We need a floor-standing parts washer for small garages and farm workshops: a lidded tub on a stand that runs cleaner over a dirty part while the user has both hands free to scrub. People now use a bucket and a brush. Buyers compare these by tub size, so ours has to count as a 20-gallon one, at least 76 litres to the rim. It should run on two 5-gallon pails of water-based cleaner, 38 litres, and deliver at least 2 litres a minute. Parts are up to 400 mm across and 15 kg, plus loose bolts. I also want room for another 15 kg underneath. It must empty by gravity within half an hour.

It goes against a wall in a space 900 mm wide and 600 mm deep, cord aside, with the rim between 750 and 1,000 mm up. Two people carry it empty, so 35 kg at most. It plugs into an ordinary 120 V NEMA 5-15 outlet that may have no ground-fault protection, and hands will be wet. The lid should lift with one hand, under 30 N at the front edge, and stay up by itself. Greasy rags do catch fire, and then it has to shut with nobody near it.

Plan on 10,000 a year and a factory cost of about 100 dollars. We're a sheet-metal press shop with spot welding and a powder line. Two limits: our blanking line stops at blanks 1 m long, and we have only two people who can weld by hand.

**Design reasoning**

**Where the cleaner lives**

The first choice is where to keep the 38 litres. A sink over a drum is the simple layout, but the pump then lifts from about 300 mm above the floor to a spout at about 860 mm. That takes 0.56 m of the 1.5 m head that a cheap 25 W submersible pump has. If the tub is its own sump, the lift to the top of the spout is about 0.12 m, and one lid covers everything that can burn. I keep the cleaner in the tub.

The tub is 712 x 490 mm outside and 264 mm deep. Its inside plan is about 0.34 m², so it holds about 89 litres to the rim, and 38 litres stand 113 mm deep. The surface is then 732 mm above the floor. A 468 mm square work shelf takes a 400 mm part and sits at the left with its top at 764 mm, clear of the cleaner and 118 mm below the rim. About 230 mm of open sump remains at the right for pump, drain and lid stay.

**One skin that can't leak**

A plastic tub would melt in the fire that the lid is meant to smother. A folded steel tub has four corner seams of 264 mm, over 10 km of liquid-tight weld a year, and two hand welders can't do that. So the tub is drawn in one piece from 1.21 mm DC01, in two hits, with 65 mm corners and a 25 mm floor radius. Its blank is over 1.2 m long, too long for our blanking line, so it is laser cut. The depth is four corner radii, which is severe, so DC01 stands for the deep-drawing grade DC04 here, and tryout has to prove the corners.

Mass settles the gauge. Tub, legs and the two shelves weigh about 19 kg in 1.21 mm sheet. In 1.9 mm they would weigh 30 kg, and the washer would go from 27 to 38 kg.

A pressed bead 515 mm long stiffens each long wall. Three roll-formed ledges, spot welded inside, carry the work shelf on its flange, and their lips stop it from sliding off. Past the right ends of the front and rear ledges, two rests of 1.9 mm sheet, 40 mm long, carry the corners of the shelf's open edge. They have no lip, because the round corners would land on it.

**The stand**

A welded frame would need the same two welders. I use four pressed angle legs of 1.21 mm sheet with 78 mm faces, each with four M6 screws into a 1.9 mm bracket spot welded under the tub, and two more into the lower shelf. That makes 24 equal screws. The legs splay 2.5 degrees, so they stand on 724 x 478 mm. The lower shelf ties them together. With 200 N at its middle and screws 616 mm apart, the moment is 31 N m on a section modulus of about 410 mm³, or 75 N/mm².

**Pump and wiring through one wall**

A loose pump on the floor would sit in the grit, and its cord would go over the rim, under the lid. Instead a drawn steel housing hangs on the right wall over a 68 x 40 mm window, with its lower end about 19 mm above the tub floor so that sludge settles below it. Four studs pull it onto 2 mm spacers and squeeze a 3 mm sponge gasket. The window's lower edge is 73 mm above the cleaner. The switch box, moulded in flame-retardant ABS, covers the window from outside.

Cleaner enters through a coarse foam pad between two covers, each with 35 holes of 8 mm, because only the liquid level pushes it in. It leaves by a short hose, a brass elbow and a bought flexible spout that holds its aim by friction. The nozzle bore is 5.5 mm: 3 litres a minute leave at 2.1 m/s and use 0.23 m of head. The cost aim rules out a valve; the switch stops the flow.

**A lid that stays up, except in a fire**

A gas strut holds a lid well and goes on holding it in a fire. A prop with a solder joint in it would carry the lid's weight and every knock through the solder. I want the solder in a link that bears only a spring's pull.

The stay is a steel knee: a 190 mm lever on the lid and an 80 mm crank on a post at the rear wall. A spring opens the knee, pulling through a bought 74 C fusible link. At 80 degrees of lid a tab on the crank meets the lever's toe, with the knee 17 degrees short of straight. The spring then pulls with 53 N on a 21 mm arm, 1.1 N m. The knee lies 16.6 mm off the line of thrust, so the stay can push with 67 N, and the lid needs about 21 N. If the link melts, nothing keeps the knee open and the lid's weight folds it. With the lid shut the spring pulls 127 N; the link is rated for 200 N.

The lid is 0.91 mm sheet with a raised panel and a roll-formed hat section under it. With its fittings it weighs about 4 kg, or 19 N at the front edge, and the spring takes off a little. The hinge leaves are bought weld-on stock, which saves a curling tool.

**Making and assembling**

Lid, basket, housing, covers and shelves are drawn. Brackets, shelf rests, lever and crank come from progressive dies. Hat section and ledges are roll formed, boss and nozzle turned, gasket, seal and pad die cut. Pump, spout, elbow, link, switch and cord are bought.

Boss, brackets, ledges, shelf rests, post and hinge leaf are welded to the tub, which is leak tested and then coated. Rear legs, lower shelf and front legs follow, then the drain plug. The pump module is built on the bench and lowered in, the switch box is wired and screwed on, and work shelf, basket and spout go in. Stay and lid follow, and last the cord is clipped up. The lever that carries the link is zinc plated and never sees the powder oven, which would melt the solder.

**Check against the brief**

- Capacity: met, about 89 litres against 76. The 38 litre fill stays about 10 mm below the work shelf's flange.
- Space: met, 795 mm of 900 over lid and switch rocker, 544 mm of 600 over the hinge.
- Rim height: met, 882 mm, between 750 and 1,000.
- Mass: met, about 27 kg, with 35 allowed.
- Part size: met, on the 468 mm shelf with the basket lifted out.
- Loose bolts: met from M5 up, in the basket with its 4 mm slots. It doesn't fit beside a 400 mm part, so the buyer has to say whether both must go in at once.
- 15 kg on the work shelf: met for strength along the open edge, where 200 N at the middle gives about 140 N/mm² with 50 mm of deck helping, against roughly 200 at yield. Met for tipping too, thanks to the rests. On the ledges alone, with the shelf slid right as far as the lip allows, 15 kg on that edge would overhang by 27 mm, 4.0 N m, and the shelf's own weight would hold it down with 4.8 N m; another 30 N from scrubbing there would tip it. On the rests the overhang is at most 14 mm, where the round corners leave them. That makes 2.1 N m against 5.2 N m, and tipping takes about another 220 N. Half of a 200 N load at a rest's free edge gives 2.0 N m on 24 mm³, or 83 N/mm²; all 15 kg on one rest, near a corner, gives 122. A heavy part on one small foot in the middle of the deck is to be tested.
- 15 kg below: met for a can 240 mm across, with 75 N/mm² in the flanges and at most about 130 in the deck at 200 N. A load on one small foot is to be tested.
- Flow: to be tested. I expect about 3 litres a minute; the loss in the spout's coils is the unknown.
- Emptying: about 14 minutes of running through the G1/4 port, so met if changing cans takes under 16 minutes in all. A 15 kg can takes well under half the fill, so the plug goes back in at least twice. The floor is flat, and the last film must be wiped out; unless the buyer agrees to that, the floor needs a fall to the drain.
- Lifting force: met, about 18 N where 30 is the limit, highest at the start.
- Staying up: missed. The lid stays up once it is past about 66 degrees, by estimate; let go lower down, it falls shut. About 7 N at the edge pulls it off its stop, so a knock can drop it. A one-way damper must slow the lid's fall from any height, against up to 10 N m at the hinge. Its size and its place beside the stay have to be worked out; it adds cost, and the fire test has to show that the lid still shuts with it.
- Shutting in a fire: missed until the spout has a stop, then to be tested. There is no lid gasket, and the lid rests only on the front rim and the hinge, so the skirt has to limit the air. A spout aimed above the rim, or a part over about 108 mm tall, can hold the lid open. The spout needs a stop that keeps it at least 10 mm below the rim, clear of the lid's hat section, and I have to ask how tall the parts get.
- Outlet and wet hands: met, with a ground-fault plug that trips at 5 mA and earthed housing and tub.
- Cost: not costed. Pressed parts, stock hinge leaves and the missing valve serve it. Before release, a priced parts list with the damper and the laser-cut blank must be set against the 100 dollars.
- Shop limits: met. No joint needs hand welding, and only the tub's blank bypasses the line.

Nothing but its own thermal protector stops the pump when the level falls. Below about 23 litres its intake draws air, and the cleaner is also its coolant, so the user has to watch the level. Running dry can ruin the pump. That it can't light greasy rags isn't shown: 25 W over the housing's 0.12 m² of steel, at 10 W/m²K, warm it by only about 20 K on average, but the steel at the motor gets hotter, and the 1 A fuse lets a stalled motor draw 120 W or more. A dry, stalled run with the protector bridged has to settle it, or a float switch must cut the pump.

The model that follows doesn't yet have the lid's damper or the spout's stop. They keep somebody from being hurt, as the shelf rests do, so please hold the release until both are in and all three are tried.

design.py (build123d, millimetres) builds the pieces and their assembly, and ends with product, the parts list, where each made piece names the folder of its shop programs. Its other words: bodies: what moves as one, the first standing still; joins: how the copies of a body hold; joints: a tree, each at 0 in the pose drawn; after: joints that move first; holds_by: the pair that keeps a setting, or hand, or load; stops: copies that meet at the end of a range; loops: pins that close a linkage; springs: their two ends; order: each copy with the way it comes from, and how far; show: about six seconds of the product at work; set: formed after fitting; along: threaded on before the wire is fixed; carries: the load of its use; yearly: how many are made in a year; spec: the ratings, loads, sizes and flows of such a product; turn: leaves its place by turning; aside: pushed off its place meanwhile; harnesses: wires and cables with their ends, holds and runs, cut to length; fills: oil, gas, sand, potting or vacuum in a vessel, not drawn. Part 1 of 2:

FILE: design.py
"""20-gallon parts washer: a drawn tub with lid, fire stay and pump module, on a bolted stand."""
from math import acos, atan, atan2, degrees, radians, sqrt, tan

from build123d import *


# Sheet and standard faces
THIN, SHEET, THICK = 0.91, 1.21, 1.9  # 20, 18 and 14 gauge
BEND_R, RELIEF, DRAW_R, CORNER_R = 2, 1.5, 3, 3
EDGE_BREAK = 0.2  # on the trimmed edges that a hand meets
M6_HOLE, M4_HOLE, CLINCH_HOLE, STUD_HOLE = 6.6, 4.5, 5.4, 4
G14, G14_PITCH, G18, G18_PITCH = 13.16, 1.337, 9.73, 0.907  # ISO 228 G1/4 and G1/8

# Tub
TUB_L, TUB_W, TUB_H, TUB_R, FLOOR_R, DRAFT = 712, 490, 264, 65, 25, 0.25
FLOOR_Z = 618
RIM_Z = FLOOR_Z + TUB_H
RIM_W, RIM_R, LIP_H, LIP_R = 20, 6, 10, 2.5
BEAD_L, BEAD_Z, BEAD_R, BEAD_DEPTH, BEAD_BLEND = 515, 139, 12, 6, 4
DRAIN_AT = (230, 0)
BOSS_D, BOSS_H, BOSS_PILOT, DRAIN_HOLE, PROJECTION = 25, 14, 19.7, 20, 0.6
PROJECTION_D, PILOT_PLAY = DRAIN_HOLE + 2 * PROJECTION, (DRAIN_HOLE - BOSS_PILOT) / 2
PLUG_L, PLUG_NECK, PLUG_AF, PLUG_HEX_H, PLUG_FLANGE_D, PLUG_FLANGE_H = 15, 1.4, 13, 7, 22, 3
SEAL_D, SEAL_BORE, SEAL_RECESS = 18, 13.2, 20
SEAL_T, SEAL_SET = 2, 1.6  # free and squeezed

# Lid and hinge
LID_L, LID_W, LID_R, SKIRT_H = 760, 540, 90, 20
PANEL_INSET, PANEL_H, PANEL_SLOPE, PANEL_BLEND = 22, 4, 35, 5
SKIRT_TRIM = (26, 19)  # the skirt runs out toward the hinge to clear the rim
HINGE_L, KNUCKLES, KNUCKLE_GAP = 612, 24, 0.6
KNUCKLE_RISE = 2  # the tub leaf's twelve knuckles stand so far above the lid's rear edge
HINGE_PIN_D, KNUCKLE_BORE, CURL, LEAF_W, LEAF_NOTCH = 4.5, 4.8, 270, 19, 5
HINGE_HEAD_D, HINGE_HEAD_H = 6.5, 1.5
KNUCKLE_R = KNUCKLE_BORE / 2 + THICK
LID_SEAT = KNUCKLE_R - KNUCKLE_RISE - THIN  # the lid's underside, above the pin's axis
KNUCKLE_PITCH = HINGE_L / KNUCKLES
KNUCKLE_L = KNUCKLE_PITCH - KNUCKLE_GAP
KNUCKLE_X = [-HINGE_L / 2 + KNUCKLE_GAP / 2 + i * KNUCKLE_PITCH for i in range(0, KNUCKLES, 2)]
HINGE = Vector(0, LID_W / 2, RIM_Z + KNUCKLE_R)
HAT_L, HAT_W, HAT_CROWN, HAT_H, HAT_Y = 696, 88, 60, 16, 20  # lid stiffener

# Stand
STAND_L, STAND_W, SPLAY = 724, 478, 2.5
LEG_H, LEG_W = 617, 78
FOOT_W, FOOT_GAP = 16, 5
RIB_U, RIB_FROM, RIB_TO, RIB_W, RIB_H = (16, 62), 12, 574, 11, 2
SLOT_L = 13
TOP_BOLTS, SHELF_BOLT = [(18, 596), (58, 596)], (42, 274)  # from the leg's corner and from the floor
BRACKET_W, BRACKET_H, BRACKET_PLATE, BRACKET_CHAMFER = 72, 36, 110, 40
SHELF_Z, SHELF_H, SUNK_INSET, SUNK_R, SUNK_H = 287, 25, 35, 14, 3
SHELF_R = 12

# Stay
STAY_X, STAY_Z = 240, 858  # it folds over the open sump, in the lee of the pump housing, where the spigot doesn't reach
STAY_PLAY, SPACER_D, SPACER_T = 0.3, 15, 2
POST_REACH, POST_UP, POST_DOWN, POST_NOSE, POST_END = 56, 15, 208, 14, 15
POST_WAIST, POST_NOTCH = (60, 34), (36, 10)
LUG_W, LUG_FOOT, LUG_H, EYE_R, PIN_D, PIN_HOLE = 46, 24, 22, 8, 5, 5.3
LEVER_L, CRANK_L, ARM_EDGE, KNEE_BEND = 190, 80, 9, 17  # open, the knee stays bent by so much
LEVER_FLANGE, EAR, EAR_RAMP = 10, (6, 28), 20  # the link's pin, past the lid's pin and ahead of it
TAIL, TAIL_HEEL = (26, 22), 10  # the spring's hole, past the knee and ahead of it
TOE_FROM, STOP_FROM, STOP_TO, STOP_H, STOP_ROOT_R = 14, 24, 42, 10, 1  # the lever's toe and the crank's tab, from the knee toward the post
LINK_L, LINK_W, LINK_LAP = 30, 20, 20
SPRING_D, SPRING_WIRE, SPRING_COILS, SPRING_LOOP_D = 22, 2.5, 33, 18
SPRING_TENSION = 20  # N, wound in
LAYER = THICK + SPACER_T + STAY_PLAY
PIN_GRIP, PIN_L = LAYER + THICK, 8

# Work shelf and basket
TRAY_W, TRAY_R, TRAY_H, TRAY_X = 468, 36, 22, (TUB_W - TUB_L) / 2
LEDGE_L, LEDGE_W, LEDGE_H, LEDGE_LIP, LEDGE_X, LEDGE_Z = 340, 19, 20, 7, -67, 742
REST_L, REST_W, REST_X = 40, 20, 125  # under the corners of the work shelf's open edge
TRAY_HOLE_D, TRAY_HOLES = 6, [p.position for p in GridLocations(26, 26, 7, 7)]
BASKET_L, BASKET_W, BASKET_H, BASKET_R, BASKET_FLOOR_R, BASKET_RIM = 220, 130, 80, 25, 8, 7
BASKET_AT, BASKET_SLOT, BASKET_SLOTS = (-205, 155), (70, 4), [p.position for p in GridLocations(32, 0, 5, 1)]
DIMPLE_D, DIMPLE_H, DIMPLE_PITCH = 22, 2.5, (168, 78)

# Pump module, from the middle of the window: x to the front, y up, z into the tub
WINDOW, WINDOW_Y, WINDOW_Z = (68, 40, 6), 30, 825
MOUNT_STUDS, MOUNT_SPACER_D = [(x, y) for y in (19, -40) for x in (-44, 44)], 8
GASKET, GASKET_OPENING, GASKET_Y, GASKET_HOLE = (128, 90, 19), (70, 60, 6), -9, 9
GASKET_T, GASKET_SET = 3, 2  # free, and squeezed down to the spacers
GASKET_HOLES = [(x, y - GASKET_Y) for x, y in MOUNT_STUDS]
HOUSING_W, HOUSING_L, HOUSING_H, HOUSING_R, HOUSING_FLOOR_R, HOUSING_Y = 140, 230, 75, 25, 6, -72
COVER_H, COVER_PLAY, COVER_SCREW_Z = 16, 0.6, 68
COVER_Z = HOUSING_H + SHEET + DRAW_R - sqrt(DRAW_R ** 2 - (DRAW_R - COVER_PLAY) ** 2)  # the rim seats in the cover's corner
FILTER_W, FILTER_L, FILTER_H, FILTER_R, FILTER_RIM, FILTER_Y = 88, 64, 8.5, 12, 16, -134
FILTER_STUDS = [(side * (FILTER_W / 2 + 9), 0) for side in (-1, 1)]
PAD_W, PAD_L, PAD_R, PAD_T = 86, 62, 11, 12
SIEVE_D, SIEVE = 8, [p.position for p in GridLocations(11, 11, 7, 5)]
PUMP_AT, PUMP_STUDS, PUMP_EAR = (-20, -145), [(-54, -110), (14, -110)], 3
MOTOR_W, MOTOR_L, MOTOR_H, MOTOR_Y = 52, 78, 30, -132
OUTLET_Y, OUTLET_Z, TAIL_D, TAIL_BORE, TAIL_HOLE = -133, 40, 12, 8, 14
BARB_D, BARB_L = 13, 5
HOSE_D, HOSE_BORE, HOSE_L, HOSE_GRIP, CLIP_W = 17, 11, 60, 20, 8
HOSE_X = HOUSING_W / 2 - SHEET - HOSE_L  # its end covers the tail's hole, which would pass the filter by
ELBOW_X, ELBOW_W, NECK_D, NECK_H = 96, 26, 20, 16
SEAT_W, SEAT_L, SEAT_H, SEAT_HOLE, SEAT_SCREW_H, SEAT_SCREW_PITCH = 40, 44, 38, 20.5, 28, 22
SEAT_R, SEAT_Y, SEAT_HOLE_Y = 6, OUTLET_Y + ELBOW_W / 2, HOUSING_W / 2 - ELBOW_X
SPIGOT_D, SPIGOT_BORE, SPIGOT_AF, SPIGOT_BASE_H, SPIGOT_STUD = 12, 6.5, 19, 20, 12
ORING_BORE, ORING_CORD, ORING_RECESS, ORING_SET = 13, 1.5, 17, 1.15
SPIGOT_RISE, SPIGOT_REACH, SPIGOT_DROP, SPIGOT_DIP, SPIGOT_R, SPIGOT_THREAD = 115, 280, 40, 50, 50, 10
NOZZLE_D, NOZZLE_L, NOZZLE_TIP, NOZZLE_CONE, NOZZLE_BORE = 14, 32, 8, 14, 5.5
NOZZLE_THREAD, NOZZLE_CORE, NOZZLE_CORE_L = 12, 8.8, 16

# Switch box and wiring, in the module's frame
BOX_L, BOX_W, BOX_H, BOX_R, BOX_WALL, BOX_DRAFT, BOX_FLANGE = 148, 56, 50, 8, 2, 1, 4
WELL_X, WELL_D, WELL_WALL, WELL_DRAFT, BOX_FILLET = 58, 10.4, 1.3, 0.5, 0.6
STANDOFF_D, STANDOFF_L, WEEP = 7.1, 8, (6, 3)
WELL_FLOOR = STANDOFF_L - SHEET + BOX_WALL
WELLS = [(-WELL_X, 0), (WELL_X, 0)]
SWITCH_X, SWITCH_CUTOUT, SWITCH_DEPTH, TAB_PITCH, TAB_L, ROCK = -18, (22, 30), 16, (11, 18), 8, 12
FUSE_X, FUSE_HOLE, FUSE_FLATS, FUSE_DEPTH, TAG_PITCH, TAG_L = -42, 12.7, 12, 26, 7, 5
CORD_D, RELIEF_D, RELIEF_HEAD, RELIEF_L = 6.5, 12, 4, 7
GLAND_D, GLAND_HOLE, GLAND_THREAD, GLAND_H = 12, 12.2, 8, 22
CORD_CLIP_H, MAINS_PLUG_L, MAINS_PLUG_H = 5.5, 95, 34
CORD_X, CORD_Z, LEAD_AT, EARTH_AT, TUB_EARTH_AT = 22, 37, (21, 7), (2, -4), (WELL_X, -17)

SLOPE = tan(radians(SPLAY))
CORNERS = [Pos(x * STAND_L / 2, y * STAND_W / 2) * Rot(0, 0, 90 * i) for i, (x, y) in enumerate([(-1, -1), (1, -1), (1, 1), (-1, 1)])]
DIAGONAL = Plane((0, 0, 0), z_dir=(1, -1, 0))
STANDING = (Align.CENTER, Align.CENTER, Align.MIN)
HANGING = (Align.CENTER, Align.CENTER, Align.MAX)
FLIP = Rot(0, 180, 0)


def on_leg(u, z):
    """The place, facing outward, on a leg's first face that lies u from its corner at height z."""
    return Pos(u + z * SLOPE, z * SLOPE, z) * Rot(90 - SPLAY, 0, 0)


def on_faces(u, z):
    return on_leg(u, z), Pos(z * SLOPE, u + z * SLOPE, z) * Rot(0, 0, -90) * Rot(90 - SPLAY, 0, 0)


def on_legs(u, z):
    return [corner * face for corner in CORNERS for face in on_faces(u, z)]


def wall_inset(z):
    """How far the tub's inner face lies inside its top outline at height z."""
    return SHEET + (RIM_Z - z) * tan(radians(DRAFT))


def both_sides(half):
    return half + [(-u, v) for u, v in reversed(half)]


# Mid-lines of the bent sections, and the bolt holes in their flanges
BRACKET_INSET, SHELF_INSET = (SHEET + z * SLOPE for z in (FLOOR_Z, SHELF_Z - SHELF_H))
BRACKET_AT = Vector(BRACKET_INSET, BRACKET_INSET, FLOOR_Z)
BRACKET_LINE = [(THICK / 2 - BRACKET_H * SLOPE, -BRACKET_H), (THICK / 2 * (1 - SLOPE), -THICK / 2), (BRACKET_W, -THICK / 2)]
BRACKET_HOLES = [(on_leg(*bolt) * Pos(0, 0, -SHEET)).position - BRACKET_AT for bolt in TOP_BOLTS]
BRACKET_NOTCH = THICK + BEND_R + RELIEF
SHELF_L, SHELF_W = STAND_L - 2 * SHELF_INSET, STAND_W - 2 * SHELF_INSET
HAT_LINE = both_sides([(-HAT_W / 2, -SHEET / 2), (-HAT_CROWN / 2, -SHEET / 2), (-HAT_CROWN / 2, SHEET / 2 - HAT_H)])
POST_LINE = [(-EYE_R, THICK / 2), (POST_REACH - THICK / 2, THICK / 2), (POST_REACH - THICK / 2, LUG_FOOT)]
LUG_LINE = [(-LUG_FOOT, THICK / 2), (-THICK / 2, THICK / 2), (-THICK / 2, LUG_H + EYE_R)]
LEVER_LINE = [(-EAR[1] - ARM_EDGE, THICK / 2), (ARM_EDGE + THICK / 2, THICK / 2), (ARM_EDGE + THICK / 2, LEVER_FLANGE)]
STOP_ROOT = ARM_EDGE - BEND_R - RELIEF
STOP_LINE = [(STOP_ROOT, THICK / 2), (ARM_EDGE + THICK / 2, THICK / 2), (ARM_EDGE + THICK / 2, STOP_H)]
LEDGE_LINE = [(SHEET / 2 - LEDGE_W, LEDGE_LIP), (SHEET / 2 - LEDGE_W, -SHEET / 2), (-SHEET / 2, -SHEET / 2), (-SHEET / 2, -LEDGE_H)]
REST_LINE = [(-REST_W, THICK / 2), (-THICK / 2, THICK / 2), (-THICK / 2, LEDGE_H)]
SEAT_LINE = [(-SEAT_L, THICK / 2), (-THICK / 2, THICK / 2), (-THICK / 2, SEAT_H)]

WALL = Plane((TUB_L / 2 - wall_inset(WINDOW_Z), WINDOW_Y, WINDOW_Z), (0, -1, 0), (-1, 0, 0)).location * Rot(-DRAFT, 0, 0)
MODULE = WALL * Pos(0, 0, GASKET_SET)
WALL_HOLES = {d: [Pos(0, 0, -FLOOR_Z) * WALL * Pos(*p) for p in points]
              for d, points in ((STANDOFF_D, WELLS), (M4_HOLE, MOUNT_STUDS), (STUD_HOLE, [TUB_EARTH_AT]))}
CORD_PORT = Pos(-CORD_X, CORD_Z * tan(radians(BOX_DRAFT)) - BOX_W / 2, CORD_Z) * Rot(90 - BOX_DRAFT, 0, 0)


# Features that several pieces share
def bent(line, t, plane, start, end):
    """A length of bent sheet whose mid-line lies in the plane."""
    with BuildPart() as sheet:
        with BuildSketch(plane.offset(start)):
            with BuildLine():
                FilletPolyline(*line, radius=BEND_R + t / 2)
            trace(line_width=t)
        extrude(amount=end - start, dir=plane.z_dir)
    return sheet.part


def angle(line, start, end, base_r, flange_r):
    """A stamped piece of one bend along x, with rounded corners."""
    with BuildPart() as piece:
        add(bent(line, THICK, Plane.YZ, start, end))
        fillet(piece.edges().filter_by(Axis.Z).group_by(Axis.Y)[0], base_r)
        fillet(piece.edges().filter_by(Axis.Y).group_by(Axis.Z)[-1], flange_r)
    return piece.part


def plate(outline, height):
    """A flat piece from (x, y, radius) corners."""
    with BuildPart() as piece:
        with BuildSketch() as sketch:
            Polygon(*[(x, y) for x, y, r in outline], align=None)
            for x, y, r in outline:
                if r:
                    fillet(sketch.vertices().sort_by_distance((x, y, 0))[0], r)
        extrude(amount=height, dir=(0, 0, 1))
    return piece.part


def pad(length, width, corner, z, height, taper=0, radius=0):
    """A round-cornered block that rises (or hangs) from z and narrows, with its far edge rounded."""
    with BuildPart() as block:
        with BuildSketch(Plane((0, 0, z), (1, 0, 0), (0, 0, height))):
            RectangleRounded(length, width, corner)
        extrude(amount=abs(height), taper=taper)
        if radius:
            fillet(block.edges().group_by(Axis.Z)[-1 if height > 0 else 0], radius)
    return block.part


def inner_edges(part, z):
    """The edges round whatever rises from or sinks into the flat face at height z."""
    faces = part.faces().filter_by(Plane.XY).filter_by_position(Axis.Z, z - 0.01, z + 0.01)
    return [edge for face in faces for wire in face.inner_wires() for edge in wire.edges()]


def cup_form(length, width, corner, depth, radius, s):
    """What a plain drawn cup encloses, s inside its outer face."""
    return pad(length - 2 * s, width - 2 * s, corner - s, depth, s - depth, radius=radius - s)


def pan_form(length, width, corner, depth, radius, rim, rim_r, s, draft=0):
    """What lies under a drawn pan and its flat rim, up to s above the sheet's underside."""
    shrink = s * (1 - tan(radians(draft)))
    with BuildPart() as form:
        add(pad(length + 2 * rim, width + 2 * rim, corner + rim, depth + s, -depth - s - 20))
        add(pad(length - 2 * shrink, width - 2 * shrink, corner - shrink, depth + s, -depth, draft, radius - s), mode=Mode.SUBTRACT)
        fillet(inner_edges(form, depth + s), rim_r + s)
    return form.part


def punch(places, d, reach=2 * THICK):
    """Round holes through one wall of the piece that is being built."""
    with Locations(*places):
        Cylinder(d / 2, 2 * reach, mode=Mode.SUBTRACT)


def break_edges(piece, t):
    """Rounds both sides of a pressing's trimmed rim: its flat faces that are one thickness wide."""
    rim = [face for face in piece.faces().filter_by(GeomType.PLANE) if t / 2 < 2 * face.area / sum(e.length for e in face.edges()) < 1.1 * t]
    edges = [edge for face in rim for edge in face.edges()]
    fillet([edge for edge in edges if edges.count(edge) == 1], EDGE_BREAK)


def ring(outside, bore, height):
    with BuildPart() as part:
        Cylinder(outside / 2, height, align=STANDING)
        Hole(bore / 2)
    return part.part


def hexagon(af, z, height):
    with BuildPart() as part:
        with BuildSketch(Plane.XY.offset(z)):
            RegularPolygon(af / 2, 6, major_radius=False)
        extrude(amount=height)
    return part.part


def turned(*profile):
    """A piece revolved about z from (radius, z) points."""
    with BuildPart() as part:
        with BuildSketch(Plane.XZ):
            Polygon(*profile, align=None)
        revolve(axis=Axis.Z)
    return part.part


# Tub
def tub_form(s):
    with BuildPart() as form:
        add(pan_form(TUB_L, TUB_W, TUB_R, TUB_H - SHEET, FLOOR_R, RIM_W - SHEET + s, RIM_R, s, DRAFT))
        fillet(form.faces().sort_by(Axis.Z)[-1].outer_wire().edges(), LIP_R + s)
    return form.part


def drawn_tub():
    """The tub before its wall beads are pressed in."""
    with BuildPart() as tub:
        add(tub_form(SHEET))
        add(tub_form(0), mode=Mode.SUBTRACT)
        with BuildSketch(Plane.XY.offset(TUB_H - LIP_H)):
            Rectangle(2 * TUB_L, 2 * TUB_W)
            RectangleRounded(TUB_L + RIM_W, TUB_W + RIM_W, TUB_R + RIM_W / 2, mode=Mode.SUBTRACT)
        extrude(amount=-2 * TUB_H, mode=Mode.SUBTRACT)
        with BuildSketch(Plane.YZ), Locations((WINDOW_Y, WINDOW_Z - FLOOR_Z)):
            RectangleRounded(*WINDOW)
        extrude(amount=TUB_L, mode=Mode.SUBTRACT)
        for d, places in WALL_HOLES.items():
            punch(places, d)
        punch([DRAIN_AT], DRAIN_HOLE)
    return tub.part


BEAD_Y = TUB_W / 2 - wall_inset(FLOOR_Z + BEAD_Z) + SHEET + BEAD_R - BEAD_DEPTH  # the axis of a bead's arc


def bead_forms(radius):
    with BuildPart() as forms:
        with BuildSketch(Plane.XY.offset(BEAD_Z)):
            with Locations((0, BEAD_Y)):
                SlotCenterToCenter(BEAD_L - 2 * BEAD_R, 2 * radius)
            split(bisect_by=Plane.XZ.offset(-BEAD_Y), keep=Keep.BOTTOM)
        revolve(axis=Axis((0, BEAD_Y, BEAD_Z), (1, 0, 0)))
        mirror(about=Plane.XZ)
    return forms.part


def make_tub():
    """The beads stiffen the long walls just above the work shelf's ledges."""
    def bead_outline():
        return tub.edges(Select.NEW).filter_by_position(Axis.Z, BEAD_Z - 2 * BEAD_R, BEAD_Z + 2 * BEAD_R)

    with BuildPart() as beads:
        add(bead_forms(BEAD_R + SHEET))
        add(pad(TUB_L - SHEET, TUB_W - SHEET, TUB_R, TUB_H, -TUB_H, DRAFT), mode=Mode.INTERSECT)
    with BuildPart() as tub:
        add(drawn_tub())
        add(beads.part)
        fillet(bead_outline(), BEAD_BLEND)
        add(bead_forms(BEAD_R), mode=Mode.SUBTRACT)
        fillet(bead_outline(), BEAD_BLEND + SHEET)
    return tub.part


def make_drain_boss():
    """G1/4 port. The plug seats on metal, and the recess sets the seal's squeeze. The cone is the weld's ring projection:
    it meets the hole's edge all round, and sinks in until the pilot is flush with the floor; drawn before it sinks"""
    with BuildPart() as boss:
        add(turned((0, -BOSS_H), (BOSS_D / 2, -BOSS_H), (BOSS_D / 2, -PROJECTION), (PROJECTION_D / 2, -PROJECTION),
                   (BOSS_PILOT / 2, PILOT_PLAY), (BOSS_PILOT / 2, SHEET - PROJECTION), (0, SHEET - PROJECTION)))
        with Locations(Pos(0, 0, -BOSS_H) * FLIP):
            CounterBoreHole(G14 / 2, SEAL_RECESS / 2, SEAL_SET)
    return boss.part


def make_drain_plug():
    with BuildPart() as plug:
        Cylinder(G14 / 2, PLUG_L, align=HANGING)
        Cylinder(PLUG_FLANGE_D / 2, PLUG_FLANGE_H, align=STANDING)
        add(hexagon(PLUG_AF, PLUG_FLANGE_H, PLUG_HEX_H))
    return plug.part


def make_seal():
    """Drawn free."""
    return ring(SEAL_D, SEAL_BORE, SEAL_T)


# Stand
LEG_SLOTS = TOP_BOLTS + [SHELF_BOLT]


def leg_form(s, extra=0):
    """What the leg's two faces and its sole enclose, s inside their outer face."""
    width = RIB_W - 2 * s * tan(radians(PANEL_SLOPE / 2))
    rib = pad(width, RIB_TO - RIB_FROM - RIB_W + width, width / 2 - 0.1, -s, RIB_H, 90 - PANEL_SLOPE, BEND_R + SHEET - s)
    with BuildPart() as form:
        with BuildSketch(Plane.XY.offset(s)), Locations((s + s * SLOPE, s + s * SLOPE)):
            Rectangle(LEG_W + extra - s, LEG_W + extra - s, align=Align.MIN)
        lean = Vector(SLOPE, SLOPE, 1)
        extrude(amount=(LEG_H + extra - s) * lean.length, dir=lean)
        heel = form.vertices().sort_by_distance((0, 0, 0))[0]
        fillet([edge for edge in form.edges() if edge.distance_to(heel) < 0.01], BEND_R + SHEET - s)
        for u in RIB_U:
            for face, side in zip(on_faces(u, (RIB_FROM + RIB_TO) / 2), (-1, 1)):
                add(face * Rot(0, 0, side * SPLAY) * rib)
    return form.part


def formed_leg():
    """The leg before its slots are pierced."""
    with BuildPart() as leg:
        add(leg_form(0))
        add(leg_form(SHEET), mode=Mode.SUBTRACT)
        with BuildSketch():  # two mitred feet
            edge = [(LEG_W - FOOT_W, FOOT_W), (LEG_W + RELIEF, SHEET + BEND_R)]
            Polygon((FOOT_W, FOOT_W), *edge, (2 * LEG_W, 2 * LEG_W), *[p[::-1] for p in reversed(edge)], align=None)
            Rectangle(LEG_W, FOOT_GAP, rotation=45)
        extrude(amount=SHEET + BEND_R + RELIEF, mode=Mode.SUBTRACT)
    return leg.part


def make_leg():
    with BuildPart() as leg:
        add(formed_leg())
        break_edges(leg, SHEET)
        with BuildSketch(*[face for slot in LEG_SLOTS for face in on_faces(*slot)]):
            SlotOverall(SLOT_L, M6_HOLE)
        extrude(amount=THICK, both=True, mode=Mode.SUBTRACT)
    return leg.part


def make_corner_bracket():
    with BuildPart() as bracket:
        add(bent(BRACKET_LINE, THICK, Plane.YZ, BRACKET_NOTCH, BRACKET_W))
        fillet(bracket.faces().sort_by(Axis.Z)[0].edges().sort_by(SortBy.LENGTH)[:2], CORNER_R)
        punch([Pos(hole) * Rot(90 - SPLAY, 0, 0) for hole in BRACKET_HOLES], M6_HOLE)
        mirror(about=DIAGONAL)
        with BuildSketch() as plate:  # spreads the leg's moment over the tub's floor
            with Locations((BRACKET_NOTCH, BRACKET_NOTCH)):
                Rectangle(BRACKET_PLATE - BRACKET_NOTCH, BRACKET_PLATE - BRACKET_NOTCH, align=Align.MIN)
            fillet(plate.vertices().sort_by_distance((0, 0, 0))[1:3], CORNER_R)
            chamfer(plate.vertices().sort_by_distance((0, 0, 0))[-1], BRACKET_CHAMFER)
        extrude(amount=-THICK)
    return bracket.part


SHELF_HOLES = [Pos(0, 0, -SHELF_Z) * place * Pos(0, 0, -SHEET) for place in on_legs(*SHELF_BOLT)]


def shelf_form(s):
    """What lies under the lower shelf, up to s below its top face; its flanges lean with the legs."""
    inset = SUNK_INSET - s * tan(radians(PANEL_SLOPE / 2))
    with BuildPart() as form:
        add(pad(SHELF_L - 2 * s, SHELF_W - 2 * s, SHELF_R - s, -SHELF_H, SHELF_H - s, SPLAY, DRAW_R + SHEET - s))
        add(pad(SHELF_L - 2 * inset, SHELF_W - 2 * inset, SUNK_R + SUNK_INSET - inset, -s, -SUNK_H, 90 - PANEL_SLOPE, DRAW_R + s),
            mode=Mode.SUBTRACT)
        fillet(inner_edges(form, -s), DRAW_R + SHEET - s)
    return form.part


def make_lower_shelf():
    with BuildPart() as shelf:
        add(shelf_form(0))
        add(shelf_form(SHEET), mode=Mode.SUBTRACT)
        break_edges(shelf, SHEET)
        punch(SHELF_HOLES, M6_HOLE)
    return shelf.part


# Lid, hinge and stay
def lid_form(s):
    """What the lid covers, up to s above its underside; the border's underside is z = 0."""
    edge = THIN - s
    inset = PANEL_INSET + edge * tan(radians(PANEL_SLOPE / 2))
    with BuildPart() as form:
        add(pad(LID_L - 2 * edge, LID_W - 2 * edge, LID_R - edge, THIN - SKIRT_H, SKIRT_H - edge, radius=DRAW_R + s))
        add(pad(LID_L - 2 * inset, LID_W - 2 * inset, LID_R - inset, s, PANEL_H, 90 - PANEL_SLOPE, PANEL_BLEND + s))
        fillet(inner_edges(form, s), PANEL_BLEND + edge)
    return form.part


def make_lid():
    back, hem = HINGE.Y - LEAF_NOTCH, THIN - SKIRT_H
    with BuildPart() as lid:
        add(lid_form(THIN))
        add(lid_form(0), mode=Mode.SUBTRACT)
        with BuildSketch(Plane.YZ):
            Polygon((back - SKIRT_TRIM[0], hem), (LID_W, hem), (LID_W, SKIRT_H), (back, SKIRT_H), (back, hem + SKIRT_TRIM[1]), align=None)
        extrude(amount=LID_L, both=True, mode=Mode.SUBTRACT)
        break_edges(lid, THIN)
    return lid.part


def make_lid_stiffener():
    return bent(HAT_LINE, SHEET, Plane.YZ, -HAT_L / 2, HAT_L / 2)


def hinge_leaf(t, swage):
    """About the pin's axis, with the flat set toward it by swage; turned over, a second leaf meshes with the first."""
    r = (KNUCKLE_BORE + t) / 2
    ramp = degrees(acos(1 - swage / (2 * r)))
    with BuildPart() as leaf:
        with BuildSketch(*[Plane.YZ.offset(x) for x in KNUCKLE_X]):
            with BuildLine():
                curl = CenterArc((0, 0), r, -90 - ramp, CURL + ramp)
                root = JernArc(curl @ 0, -(curl % 0), r, ramp) @ 1 if swage else curl @ 0
                Line(root, (-LEAF_NOTCH, root.Y))
            trace(line_width=t)
        extrude(amount=KNUCKLE_L, dir=(1, 0, 0))
        with Locations((KNUCKLE_X[0], -LEAF_W, swage - r - t / 2)):
            Box(HINGE_L - KNUCKLE_GAP, LEAF_W - LEAF_NOTCH, t, align=Align.MIN)
    return leaf.part


def make_hinge_leaf():
    """On the tub's rim."""
    return hinge_leaf(THICK, 0)


def make_swaged_hinge_leaf():
    """Under the lid, and of its gauge."""
    return hinge_leaf(THIN, KNUCKLE_BORE / 2 + THIN - LID_SEAT)


HINGE_SHANK = HINGE_L - KNUCKLE_GAP


def make_hinge_pin():
    """Both ends are peened once it is in the knuckles."""
    with BuildPart() as pin:
        Cylinder(HINGE_PIN_D / 2, HINGE_SHANK, rotation=(0, 90, 0))
        with BuildSketch(Plane.YZ.offset(HINGE_SHANK / 2)):
            Circle(HINGE_HEAD_D / 2)
        extrude(amount=HINGE_HEAD_H)
        mirror(about=Plane.YZ)
    return pin.part


POST_BEAD = FLOOR_Z + BEAD_Z - STAY_Z
POST_EDGE = [(-POST_DOWN, POST_REACH - POST_END, 0), (-POST_WAIST[0], POST_REACH - POST_WAIST[1], EYE_R),
             (-POST_NOSE, -EYE_R, EYE_R), (POST_UP, -EYE_R, EYE_R)]


def make_stay_post():
    """About the pivot, x upward. It leads the stay's thrust to the tub's rim and floor, and bridges the wall's bead."""
    with BuildPart() as post:
        add(bent(POST_LINE, THICK, Plane.YZ, -POST_DOWN, POST_UP))
        add(plate([*POST_EDGE, (POST_UP, POST_REACH, 0), (-POST_DOWN, POST_REACH, 0)], LUG_FOOT), mode=Mode.INTERSECT)
        with BuildSketch(), Locations((POST_BEAD, POST_REACH)):
            RectangleRounded(POST_NOTCH[0], 2 * POST_NOTCH[1], CORNER_R)
        extrude(amount=LUG_FOOT, mode=Mode.SUBTRACT)
        fillet(post.edges().filter_by(Axis.Y).group_by(Axis.Z)[-1], CORNER_R)
        punch([(0, 0)], PIN_HOLE)
    return post.part


def make_stay_bracket():
    with BuildPart() as bracket:
        add(angle(LUG_LINE, -LUG_W / 2, LUG_W / 2, EYE_R, EYE_R))
        punch([Pos(0, 0, LUG_H) * Rot(90, 0, 0)], PIN_HOLE)
    return bracket.part


# Lever and crank are drawn about the knee as they stand when open: x down along the lever, y toward the lid
EAR_EYE, TAIL_EYE = (-LEVER_L - EAR[0], -EAR[1]), (-TAIL[0], -TAIL[1])


def on_crank(along, across=0):
    return tuple(Vector(along, across).rotate(Axis.Z, KNEE_BEND))[:2]


def lever_outline(back, back_r=0):
    top, ear, front = EAR_EYE[0] - ARM_EDGE, EAR_EYE[0] + ARM_EDGE, EAR_EYE[1] - ARM_EDGE
    near, far = on_crank(STOP_FROM, ARM_EDGE), on_crank(STOP_TO, ARM_EDGE)
    toe = [(far[0], -ARM_EDGE, EYE_R), (*far, CORNER_R), (*near, CORNER_R), (near[0], STOP_ROOT, CORNER_R), (TOE_FROM, STOP_ROOT, RELIEF)]
    return [(top, front, EYE_R), (ear, front, EYE_R), (ear + EAR_RAMP, -ARM_EDGE, EYE_R), *toe, (TOE_FROM, back, back_r), (top, back, back_r)]


def crank_outline(tab, tab_r=0):
    stop = [(STOP_TO, STOP_ROOT, STOP_ROOT_R), (STOP_TO, tab, tab_r), (STOP_FROM, tab, tab_r), (STOP_FROM, STOP_ROOT, STOP_ROOT_R)]
    end, front, back = TAIL_EYE[0] - ARM_EDGE, TAIL_EYE[1] - ARM_EDGE, TAIL_EYE[1] + ARM_EDGE
    return [(end, front, EYE_R), (-TAIL_HEEL, front, 2 * EYE_R),
            *[(*on_crank(CRANK_L + ARM_EDGE, side * ARM_EDGE), EYE_R) for side in (-1, 1)],
            *[(*on_crank(along, across), r) for along, across, r in stop],
            (-EYE_R, EYE_R, EYE_R), (-EYE_R, back, CORNER_R), (end, back, EYE_R)]


def make_stay_lever():
    """It hangs from the lid; the fusible link is bolted to its ear, high over the tub. Its flat toe reaches past the knee."""
    with BuildPart() as lever:
        add(angle(LEVER_LINE, EAR_EYE[0] - ARM_EDGE, TOE_FROM, CORNER_R, CORNER_R))
        with Locations((TOE_FROM, -ARM_EDGE)):
            Box(STOP_TO, STOP_TO, THICK, align=Align.MIN)
        add(plate(lever_outline(2 * ARM_EDGE), LEVER_FLANGE), mode=Mode.INTERSECT)
        punch([(0, 0), (-LEVER_L, 0), EAR_EYE], PIN_HOLE)
    return lever.part


def make_stay_crank():
    """The spring pulls its tail until the tab meets the lever's toe, across the knee from the spring.
    That is short of dead centre, so without the spring the lid falls."""
    with BuildPart() as crank:
        add(Rot(0, 0, KNEE_BEND) * bent(STOP_LINE, THICK, Plane.YZ, STOP_FROM, STOP_TO))
        fillet(crank.edges().group_by(Axis.Z)[-1].sort_by(SortBy.LENGTH)[:2], CORNER_R)
        add(plate(crank_outline(ARM_EDGE - BEND_R), THICK))
        punch([(0, 0), on_crank(CRANK_L), TAIL_EYE], PIN_HOLE)
    return crank.part


def make_fusible_link():
    """Two brass leaves with a soldered lap. It bears only the spring's pull, which parts it in a fire."""
    leaf_l = (LINK_L + LINK_LAP) / 2 + EYE_R
    with BuildPart() as leaf:
        with Locations((leaf_l / 2 - EYE_R, 0)):
            add(pad(leaf_l, LINK_W, CORNER_R, THICK / 2, THICK / 2))
        Cylinder(EYE_R / 2, THICK, align=STANDING)  # eyelet
        Hole(PIN_HOLE / 2)
    with BuildPart() as link:
        add([leaf.part, Pos(LINK_L, 0, THICK) * FLIP * leaf.part])
    return link.part


def make_stay_spring():
    coil, loop = SPRING_D - SPRING_WIRE, SPRING_LOOP_D - SPRING_WIRE
    with BuildPart() as spring:
        with Locations((0, 0, loop)):
            add(ring(SPRING_D, coil - SPRING_WIRE, SPRING_L - 2 * loop))
        with Locations((0, 0, loop / 2), (0, 0, SPRING_L - loop / 2)):
            Torus(loop / 2, SPRING_WIRE / 2, rotation=(90, 0, 0))
        with Locations((0, 0, loop), (0, 0, SPRING_L - loop)):
            Box(coil, SPRING_WIRE / 2, SPRING_WIRE / 2)
        Box(2 * SPRING_D, 2 * SPRING_D, SPRING_L, align=STANDING, mode=Mode.INTERSECT)
    return spring.part


def make_clevis_pin():
    """Grooved for a DIN 6799 clip of size 4."""
    r, groove = PIN_D / 2, PIN_GRIP
    return turned((0, -2), (4, -2), (4, 0), (r, 0), (r, groove), (2, groove), (2, groove + 0.75), (r, groove + 0.75), (r, PIN_L), (0, PIN_L))


def make_e_clip():
    with BuildPart() as clip:
        add(ring(9, 4, 0.7))
        Box(9, 3.3, 2, align=(Align.MIN, Align.CENTER, Align.CENTER), mode=Mode.SUBTRACT)
    return clip.part


# Work shelf and basket
def make_ledge():
    """Its wall is y = 0. The lip keeps the work shelf from sliding off."""
    return bent(LEDGE_LINE, SHEET, Plane.YZ, -LEDGE_L / 2, LEDGE_L / 2)


def make_shelf_rest():
    """Turned over, it carries a corner of the work shelf past a ledge's end, so that a part on the open edge can't tip the shelf.
    It has no lip, which the round corner would land on."""
    return angle(REST_LINE, -REST_L / 2, REST_L / 2, CORNER_R, CORNER_R)


def tray_form(s):
    return cup_form(TRAY_W, TRAY_W, TRAY_R, TRAY_H, DRAW_R + SHEET, s)


def make_work_shelf():
    """Turned over, it stands with its flange in the three ledges."""
    with BuildPart() as tray:
        add(tray_form(0))
        add(tray_form(SHEET), mode=Mode.SUBTRACT)
        punch(TRAY_HOLES, TRAY_HOLE_D)
    return tray.part


def basket_form(s):
    with BuildPart() as form:
        add(pan_form(BASKET_L, BASKET_W, BASKET_R, BASKET_H, BASKET_FLOOR_R, BASKET_RIM, 4, s))
        r = DIMPLE_D / 2 - s * tan(radians(15))
        with Locations((0, 0, s)), GridLocations(*DIMPLE_PITCH, 2, 2):  # feet
            Cone(r - DIMPLE_H / tan(radians(30)), r, DIMPLE_H, align=HANGING, mode=Mode.SUBTRACT)
        fillet(inner_edges(form, s), DRAW_R + s)
        fillet(form.edges().filter_by_position(Axis.Z, s - DIMPLE_H - 0.01, s - DIMPLE_H + 0.01), DRAW_R + THIN - s)
    return form.part


def make_basket():
    with BuildPart() as basket:
        add(basket_form(THIN))
        add(basket_form(0), mode=Mode.SUBTRACT)
        with BuildSketch(), Locations(*BASKET_SLOTS):
            SlotOverall(*BASKET_SLOT, rotation=90)
        extrude(amount=THIN, mode=Mode.SUBTRACT)
    return basket.part


# Pump module
SIDE = Rot(0, 90, 0)
TAIL_PORT = Pos(HOUSING_W / 2, OUTLET_Y, OUTLET_Z) * SIDE
SEAT_SCREWS = [Pos(HOUSING_W / 2, SEAT_Y + SEAT_SCREW_H, OUTLET_Z + side * SEAT_SCREW_PITCH / 2) * SIDE for side in (-1, 1)]
COVER_SCREWS = [Pos(side * HOUSING_W / 2, HOUSING_Y, COVER_SCREW_Z) * Rot(0, side * 90, 0) for side in (-1, 1)]
COVER_LAP = COVER_PLAY + SHEET


def housing_form(s):
    return Pos(0, HOUSING_Y) * cup_form(HOUSING_W, HOUSING_L, HOUSING_R, HOUSING_H, HOUSING_FLOOR_R, s)


def make_pump_housing():
    with BuildPart() as housing:
        add(housing_form(0))
        add(housing_form(SHEET), mode=Mode.SUBTRACT)
        punch([*MOUNT_STUDS, *PUMP_STUDS, EARTH_AT], STUD_HOLE)
        punch([LEAD_AT], GLAND_HOLE)
        punch([TAIL_PORT], TAIL_HOLE)
        punch(SEAT_SCREWS, M4_HOLE)
        punch(COVER_SCREWS, CLINCH_HOLE)
    return housing.part


def make_gasket():
    """Drawn free. It seals the housing to the tub's wall, round the window and every hole there."""
    with BuildPart() as gasket:
        with BuildSketch():
            RectangleRounded(*GASKET)
            RectangleRounded(*GASKET_OPENING, mode=Mode.SUBTRACT)
        extrude(amount=GASKET_T)
        punch(GASKET_HOLES, GASKET_HOLE)
    return gasket.part


def cover_form(s):
    sizes = HOUSING_W + 2 * COVER_LAP, HOUSING_L + 2 * COVER_LAP, HOUSING_R + COVER_LAP
    return Pos(0, HOUSING_Y - FILTER_Y) * cup_form(*sizes, COVER_H, DRAW_R + SHEET, s)


COVER_AT = Pos(0, FILTER_Y, COVER_Z) * FLIP
COVER_HOLES = [COVER_AT.inverse() * screw for screw in COVER_SCREWS]


def make_housing_cover():
    with BuildPart() as cover:
        add(cover_form(0))
        add(cover_form(SHEET), mode=Mode.SUBTRACT)
        punch(SIEVE, SIEVE_D)
        punch(FILTER_STUDS, STUD_HOLE)
        punch(COVER_HOLES, M4_HOLE)
    return cover.part


def filter_form(s):
    return pan_form(FILTER_W, FILTER_L, FILTER_R, FILTER_H, DRAW_R + THIN, FILTER_RIM, DRAW_R, s)


def make_filter_cover():
    with BuildPart() as cover:
        add(filter_form(THIN))
        add(filter_form(0), mode=Mode.SUBTRACT)
        punch(SIEVE, SIEVE_D)
        punch(FILTER_STUDS, M4_HOLE, 2 * FILTER_H)
    return cover.part


def make_filter_pad():
    return pad(PAD_W, PAD_L, PAD_R, 0, PAD_T)


def hose_tail(length):
    r = TAIL_D / 2
    return turned((0, 0), (r, 0), (r, length - BARB_L), (BARB_D / 2, length - BARB_L), (HOSE_BORE / 2, length), (0, length))


def make_pump():
    """Potted motor with two ears, volute, central intake and a hose tail."""
    outlet = Pos(PUMP_AT[0], OUTLET_Y, OUTLET_Z - SHEET) * SIDE
    tail = HOSE_X + HOSE_GRIP - PUMP_AT[0]
    with BuildPart() as pump:
        with Locations((PUMP_AT[0], MOTOR_Y)):
            add(pad(MOTOR_W, MOTOR_L, 6, 0, MOTOR_H))
        with BuildSketch():
            SlotCenterPoint((PUMP_AT[0], PUMP_STUDS[0][1]), PUMP_STUDS[0], 14)
        extrude(amount=PUMP_EAR)
        punch(PUMP_STUDS, M4_HOLE)
        with Locations(outlet):
            add(hose_tail(tail))
        with Locations((*PUMP_AT, MOTOR_H)):
            add(turned((0, 0), (25, 0), (25, 20), (11, 20), (11, 28), (0, 28)))
            add(turned((0, 3), (21, 3), (21, 17), (8, 17), (8, 28), (0, 28)), mode=Mode.SUBTRACT)
        with Locations(outlet):
            Cylinder(TAIL_BORE / 2, tail, align=STANDING, mode=Mode.SUBTRACT)
    return pump.part


def make_hose():
    return ring(HOSE_D, HOSE_BORE, HOSE_L)


def make_hose_clip():
    with BuildPart() as clip:
        Cylinder(HOSE_D / 2 + 0.6, CLIP_W)
        with Locations((-HOSE_D / 2 - 1.5, 0)):
            Box(4, 6, CLIP_W)
        Hole(HOSE_D / 2 - 0.3)
    return clip.part


def make_elbow():
    """About the crossing of its bores: G1/4 port in an M20 neck on +z, hose tail on -x."""
    top, tail = ELBOW_W / 2 + NECK_H, ELBOW_X - (HOSE_X + HOSE_L - HOSE_GRIP)
    with BuildPart() as elbow:
        Box(ELBOW_W, ELBOW_W, ELBOW_W)
        chamfer(elbow.edges().filter_by(Axis.Z), 3)
        Cylinder(NECK_D / 2, top, align=STANDING)
        with Locations(Rot(0, -90, 0)):
            add(hose_tail(tail))
            Cylinder(TAIL_BORE / 2, tail, align=STANDING, mode=Mode.SUBTRACT)
        with Locations((0, 0, top)):
            CounterBoreHole(5, G14 / 2, NECK_H, top + 5)
            Hole(ORING_RECESS / 2, ORING_SET)  # the spigot's flange is tightened onto the metal round it
    return elbow.part


def make_o_ring():
    with BuildPart() as o_ring:
        Torus((ORING_BORE + ORING_CORD) / 2, ORING_CORD / 2)
    return o_ring.part


def make_elbow_seat():
    with BuildPart() as seat:
        add(angle(SEAT_LINE, -SEAT_W / 2, SEAT_W / 2, SEAT_R, SEAT_R))
        punch([(0, SEAT_HOLE_Y)], SEAT_HOLE)
        punch([Pos(side * SEAT_SCREW_PITCH / 2, 0, SEAT_SCREW_H) * Rot(90, 0, 0) for side in (-1, 1)], M4_HOLE)
    return seat.part


def make_spigot_base():
    with BuildPart() as base:
        Cylinder(G14 / 2, SPIGOT_STUD, align=HANGING)
        Cylinder(PLUG_FLANGE_D / 2, 2, align=STANDING)
        add(hexagon(SPIGOT_AF, 2, 8))
        Cylinder(8, SPIGOT_BASE_H, align=STANDING)
        with Locations((0, 0, SPIGOT_BASE_H)):
            CounterBoreHole(SPIGOT_BORE / 2, SPIGOT_D / 2, SPIGOT_D)
    return base.part


SPIGOT_END = Pos(-SPIGOT_REACH, 0, SPIGOT_RISE) * Rot(0, -90 - SPIGOT_DIP, 0) * Pos(0, 0, SPIGOT_DROP)


def make_spigot():
    """A stay-put wound metal hose that ends in a G1/8 nipple."""
    with BuildPart() as spigot:
        with BuildLine():
            FilletPolyline((0, 0, -SPIGOT_D), (0, 0, SPIGOT_RISE), (-SPIGOT_REACH, 0, SPIGOT_RISE), SPIGOT_END.position, radius=SPIGOT_R)
        with BuildSketch(Plane.XY.offset(-SPIGOT_D)):
            Circle(SPIGOT_D / 2)
            Circle(SPIGOT_BORE / 2, mode=Mode.SUBTRACT)
        sweep()
        add(SPIGOT_END * ring(G18, SPIGOT_BORE, SPIGOT_THREAD))
    return spigot.part


def make_nozzle():
    """G1/8 port, with the tap drill's point leading into the jet."""
    point = (NOZZLE_CORE - NOZZLE_BORE) / 2 / tan(radians(59))
    return turned((G18 / 2, 0), (NOZZLE_D / 2, 0), (NOZZLE_D / 2, NOZZLE_L - NOZZLE_CONE), (NOZZLE_TIP / 2, NOZZLE_L),
                  (NOZZLE_BORE / 2, NOZZLE_L), (NOZZLE_BORE / 2, NOZZLE_CORE_L + point), (NOZZLE_CORE / 2, NOZZLE_CORE_L),
                  (NOZZLE_CORE / 2, NOZZLE_THREAD), (G18 / 2, NOZZLE_THREAD))


# Switch box
def fuse_shank(play):
    """Two flats keep the fuse holder from turning."""
    with BuildPart() as shank:
        Cylinder((FUSE_HOLE - play) / 2, FUSE_DEPTH, align=HANGING)
        Box(FUSE_FLATS - play, 2 * FUSE_HOLE, FUSE_DEPTH, align=HANGING, mode=Mode.INTERSECT)
    return shank.part


def wells(d, z):
    with BuildPart() as pins:
        with BuildSketch(Plane.XY.offset(BOX_H)), Locations(*WELLS):
            Circle(d / 2 + (BOX_H - z) * tan(radians(WELL_DRAFT)))
        extrude(amount=z - BOX_H, taper=WELL_DRAFT)
        fillet(pins.edges().group_by(Axis.Z)[0], BOX_FILLET)
    return pins.part


def box_hollow():
    """The room inside the switch box, with the cut-outs for switch and fuse holder, and a weep notch below."""
    inside = BOX_L - 2 * BOX_WALL, BOX_W - 2 * BOX_WALL, BOX_R - BOX_WALL
    with BuildPart() as hollow:
        add(pad(*inside, 0, BOX_H - BOX_WALL, BOX_DRAFT))
        add(wells(WELL_D + 2 * WELL_WALL, WELL_FLOOR - BOX_WALL), mode=Mode.SUBTRACT)
        fillet(hollow.faces().sort_by(Axis.Z)[-1].edges(), BOX_FILLET)
        with Locations((-SWITCH_X, 0)):
            Box(*SWITCH_CUTOUT, BOX_H, align=STANDING)
        add(Pos(-FUSE_X, 0, BOX_H) * fuse_shank(0))
        add(Pos(0, -BOX_W / 2) * pad(WEEP[0], 3 * BOX_FLANGE, 1, 0, WEEP[1], 5 * BOX_DRAFT))
    return hollow.part


def make_switch_box():
    """Its flange bears on the tub's wall at z = 0, and its screw wells on the standoffs."""
    with BuildPart() as box:
        add(pad(BOX_L, BOX_W, BOX_R, 0, BOX_H, BOX_DRAFT, 1.5 * BOX_WALL))
        add(pad(BOX_L + 2 * BOX_FLANGE, BOX_W + 2 * BOX_FLANGE, BOX_R + BOX_FLANGE, 0, BOX_WALL, BOX_DRAFT))
        fillet(inner_edges(box, BOX_WALL), BOX_FILLET)
        add(box_hollow(), mode=Mode.SUBTRACT)
        add(wells(WELL_D, WELL_FLOOR), mode=Mode.SUBTRACT)
        punch(WELLS, M4_HOLE, BOX_H)
        punch([Pos(CORD_PORT.position) * Rot(90, 0, 0)], RELIEF_D)
    return box.part


def make_switch_body():
    w, l = SWITCH_CUTOUT
    with BuildPart() as body:
        add(pad(w + 3, l + 3, 1.5, 0, 2))
        Box(w - 0.2, l - 0.2, SWITCH_DEPTH, align=HANGING)
        with BuildSketch(Plane.YZ.offset(-4)):  # snap wings
            Polygon(*both_sides([(-l / 2 - 0.6, -BOX_WALL), (0.1 - l / 2, -9)]), align=None)
        extrude(amount=8)
        Box(w - 3, l - 3, 16, mode=Mode.SUBTRACT)
        with Locations((0, 0, -SWITCH_DEPTH)), GridLocations(*TAB_PITCH, 2, 2):
            Box(6.3, 0.8, TAB_L, align=HANGING)
    return body.part


def make_rocker():
    w, l = SWITCH_CUTOUT
    with BuildPart() as rocker:
        with BuildSketch(Plane.YZ):
            Polygon(*both_sides([(3 - l / 2, 7), (3 - l / 2, -2)]), (0, 5), align=None)
        extrude(amount=(w - 3) / 2, both=True)
    return rocker.part


def make_fuse_holder():
    with BuildPart() as holder:
        Cylinder(7.5, 5, align=STANDING)
        with Locations((0, 0, 5)):
            Box(1.2, 8, 3, mode=Mode.SUBTRACT)
        add(fuse_shank(0.2))
        with BuildSketch(Plane.YZ.offset(-2)):  # snap wings
            Polygon(*both_sides([(-FUSE_HOLE / 2 - 0.6, -BOX_WALL), (0.6 - FUSE_HOLE / 2, -10)]), align=None)
        extrude(amount=4)
        with Locations((0, 0, -FUSE_DEPTH)), GridLocations(0, TAG_PITCH, 1, 2):
            Box(2.8, 0.5, TAG_L, align=HANGING)
    return holder.part


def make_strain_relief():
    r, bore = RELIEF_D / 2, CORD_D / 2
    return turned((bore, RELIEF_HEAD), (bore, -RELIEF_L), (r - 0.5, -RELIEF_L), (r + 0.5, -BOX_WALL), (r - 0.05, -BOX_WALL),
                  (r - 0.05, 0), (r + 1.5, 0), (r + 0.5, RELIEF_HEAD))


def make_gland():
    with BuildPart() as gland:
        add(turned((0, -GLAND_THREAD), (GLAND_D / 2, -GLAND_THREAD), (GLAND_D / 2, 5.5), (8.4, 5.5), (8.4, 16), (6, GLAND_H), (0, GLAND_H)))
        add(hexagon(15, 0, 3.5))
        Hole(CORD_D / 2)
    return gland.part


def make_cord_clip():
    with BuildPart() as clip:
        add(pad(18, 18, 2, 0, 1.5))
        add(Pos(0, 4, CORD_CLIP_H) * Rot(90, 0, 0) * ring(CORD_D + 3, CORD_D, 8))
    return clip.part


def make_mains_plug():
    """NEMA 5-15P ground-fault plug with test and reset buttons; its face is z = 0."""
    with BuildPart() as plug:
        add(pad(44, MAINS_PLUG_H, 5, 0, -75, radius=4))
        with Locations((-8, MAINS_PLUG_H / 2, -35), (8, MAINS_PLUG_H / 2, -35)):
            Box(10, 3, 12)
        Cone(5, 8, MAINS_PLUG_L, align=HANGING)
        with Locations((-6.35, 4), (6.35, 4)):
            Box(1.5, 6.35, 16, align=STANDING)
        with Locations((0, -7.9)):
            Cylinder(2.4, 21, align=STANDING)
    return plug.part


# Fasteners
def make_screw(d, length, head_d, head_h):
    with BuildPart() as screw:
        Cylinder(head_d / 2, head_h, align=STANDING)
        fillet(screw.edges().sort_by(Axis.Z)[-1], 0.55 * head_h)
        Cylinder(d / 2, length, align=HANGING)
        with BuildSketch(Plane.XY.offset(head_h)):
            Rectangle(d, d / 5)
            Rectangle(d / 5, d)
        extrude(amount=-head_h / 2, mode=Mode.SUBTRACT)
    return screw.part


def make_nut(d, af, height):
    with BuildPart() as nut:
        add(hexagon(af, 0, height))
        Hole(d / 2)
    return nut.part


def make_knurled_nut():
    return turned((2, 0), (4, 0), (4, 5.2), (8, 5.2), (8, 9.2), (2, 9.2))

def make_clinch_nut():
    return turned((2, -0.9), (CLINCH_HOLE / 2, -0.9), (CLINCH_HOLE / 2, 0), (3.95, 0), (3.95, 2), (2, 2))


def make_stud(length):
    return turned((0, 0), (STUD_HOLE / 2, 0), (STUD_HOLE / 2, length), (0, length))


# Places of the stand
SPRING_WASHER_T, M4_WASHER_T, M4_NUT_H, TOOTHED_T, RING_T = 0.5, 0.8, 3.2, 0.5, 0.8
BOLTS = [(place, SHEET + (SHEET if slot == SHELF_BOLT else THICK)) for slot in LEG_SLOTS for place in on_legs(*slot)]  # with their grips
DRAIN = Pos(*DRAIN_AT, FLOOR_Z - BOSS_H) * FLIP


# Places of lid and stay: angles about x, from +y toward +z
def bearing(start, end):
    return degrees(atan2(end.Z - start.Z, end.Y - start.Y)) % 360


def corner_angle(a, b, opposite):
    return degrees(acos((a * a + b * b - opposite * opposite) / (2 * a * b)))


LID_DIP = degrees(atan((HINGE.Z + LID_SEAT - RIM_Z) / (HINGE.Y + TUB_W / 2 + RIM_W - SHEET - LIP_R)))  # shut, it lies on the front rim
LID_SWING = Pos(HINGE) * Rot(LID_DIP, 0, 0)
LID = LID_SWING * Pos(0, -HINGE.Y, LID_SEAT)
POST = Pos(STAY_X - LAYER + THICK, TUB_W / 2 - wall_inset(STAY_Z), STAY_Z) * Rot(-DRAFT, -90, 0) * Pos(0, -POST_REACH)
LID_LUG = LID * Pos(STAY_X, HAT_Y, PANEL_H - HAT_H) * Rot(180, 0, 90)
PIVOT, LID_PIN, LID_AXIS = (Vector(STAY_X, p.Y, p.Z) for p in (POST.position, (LID_LUG * Pos(0, 0, LUG_H)).position, HINGE))
STAY_SHUT, STAY_OPEN = (LID_PIN - PIVOT).length, (Vector(on_crank(CRANK_L)) + Vector(LEVER_L, 0)).length
LEVER_SHUT = bearing(LID_PIN, PIVOT) - corner_angle(LEVER_L, STAY_SHUT, CRANK_L)
LEVER = Pos(LID_PIN) * Rot(LEVER_SHUT, 0, 0) * Plane.YZ.location * Pos(LEVER_L, 0)  # in the crank's layer
KNEE = LEVER.position
CRANK = Pos(KNEE) * Rot(bearing(KNEE, PIVOT) - KNEE_BEND, 0, 0) * Plane.YZ.location
LID_ARMS = (PIVOT - LID_AXIS).length, (LID_PIN - LID_AXIS).length
LID_OPEN = corner_angle(*LID_ARMS, STAY_OPEN) - corner_angle(*LID_ARMS, STAY_SHUT)
KNEE_OPEN = 180 - KNEE_BEND - corner_angle(LEVER_L, CRANK_L, STAY_SHUT)
LINK_EYE, TAIL_HOOK = (LEVER * Pos(*EAR_EYE)).position, (CRANK * Pos(*TAIL_EYE)).position
LINK = Pos(LINK_EYE) * Pos(STAY_PLAY, 0) * Rot(bearing(LINK_EYE, TAIL_HOOK), 0, 0) * Plane.YZ.location  # clamped in line with the spring
HOOK_PLAY = (PIN_HOLE - SPRING_WIRE) / 2 - 0.05
SPRING = LINK * Plane((LINK_L + HOOK_PLAY, 0, (THICK - STAY_PLAY) / 2), (0, 0, 1), (1, 0, 0)).location
SPRING_L = (TAIL_HOOK - LINK_EYE).length - LINK_L - 2 * HOOK_PLAY
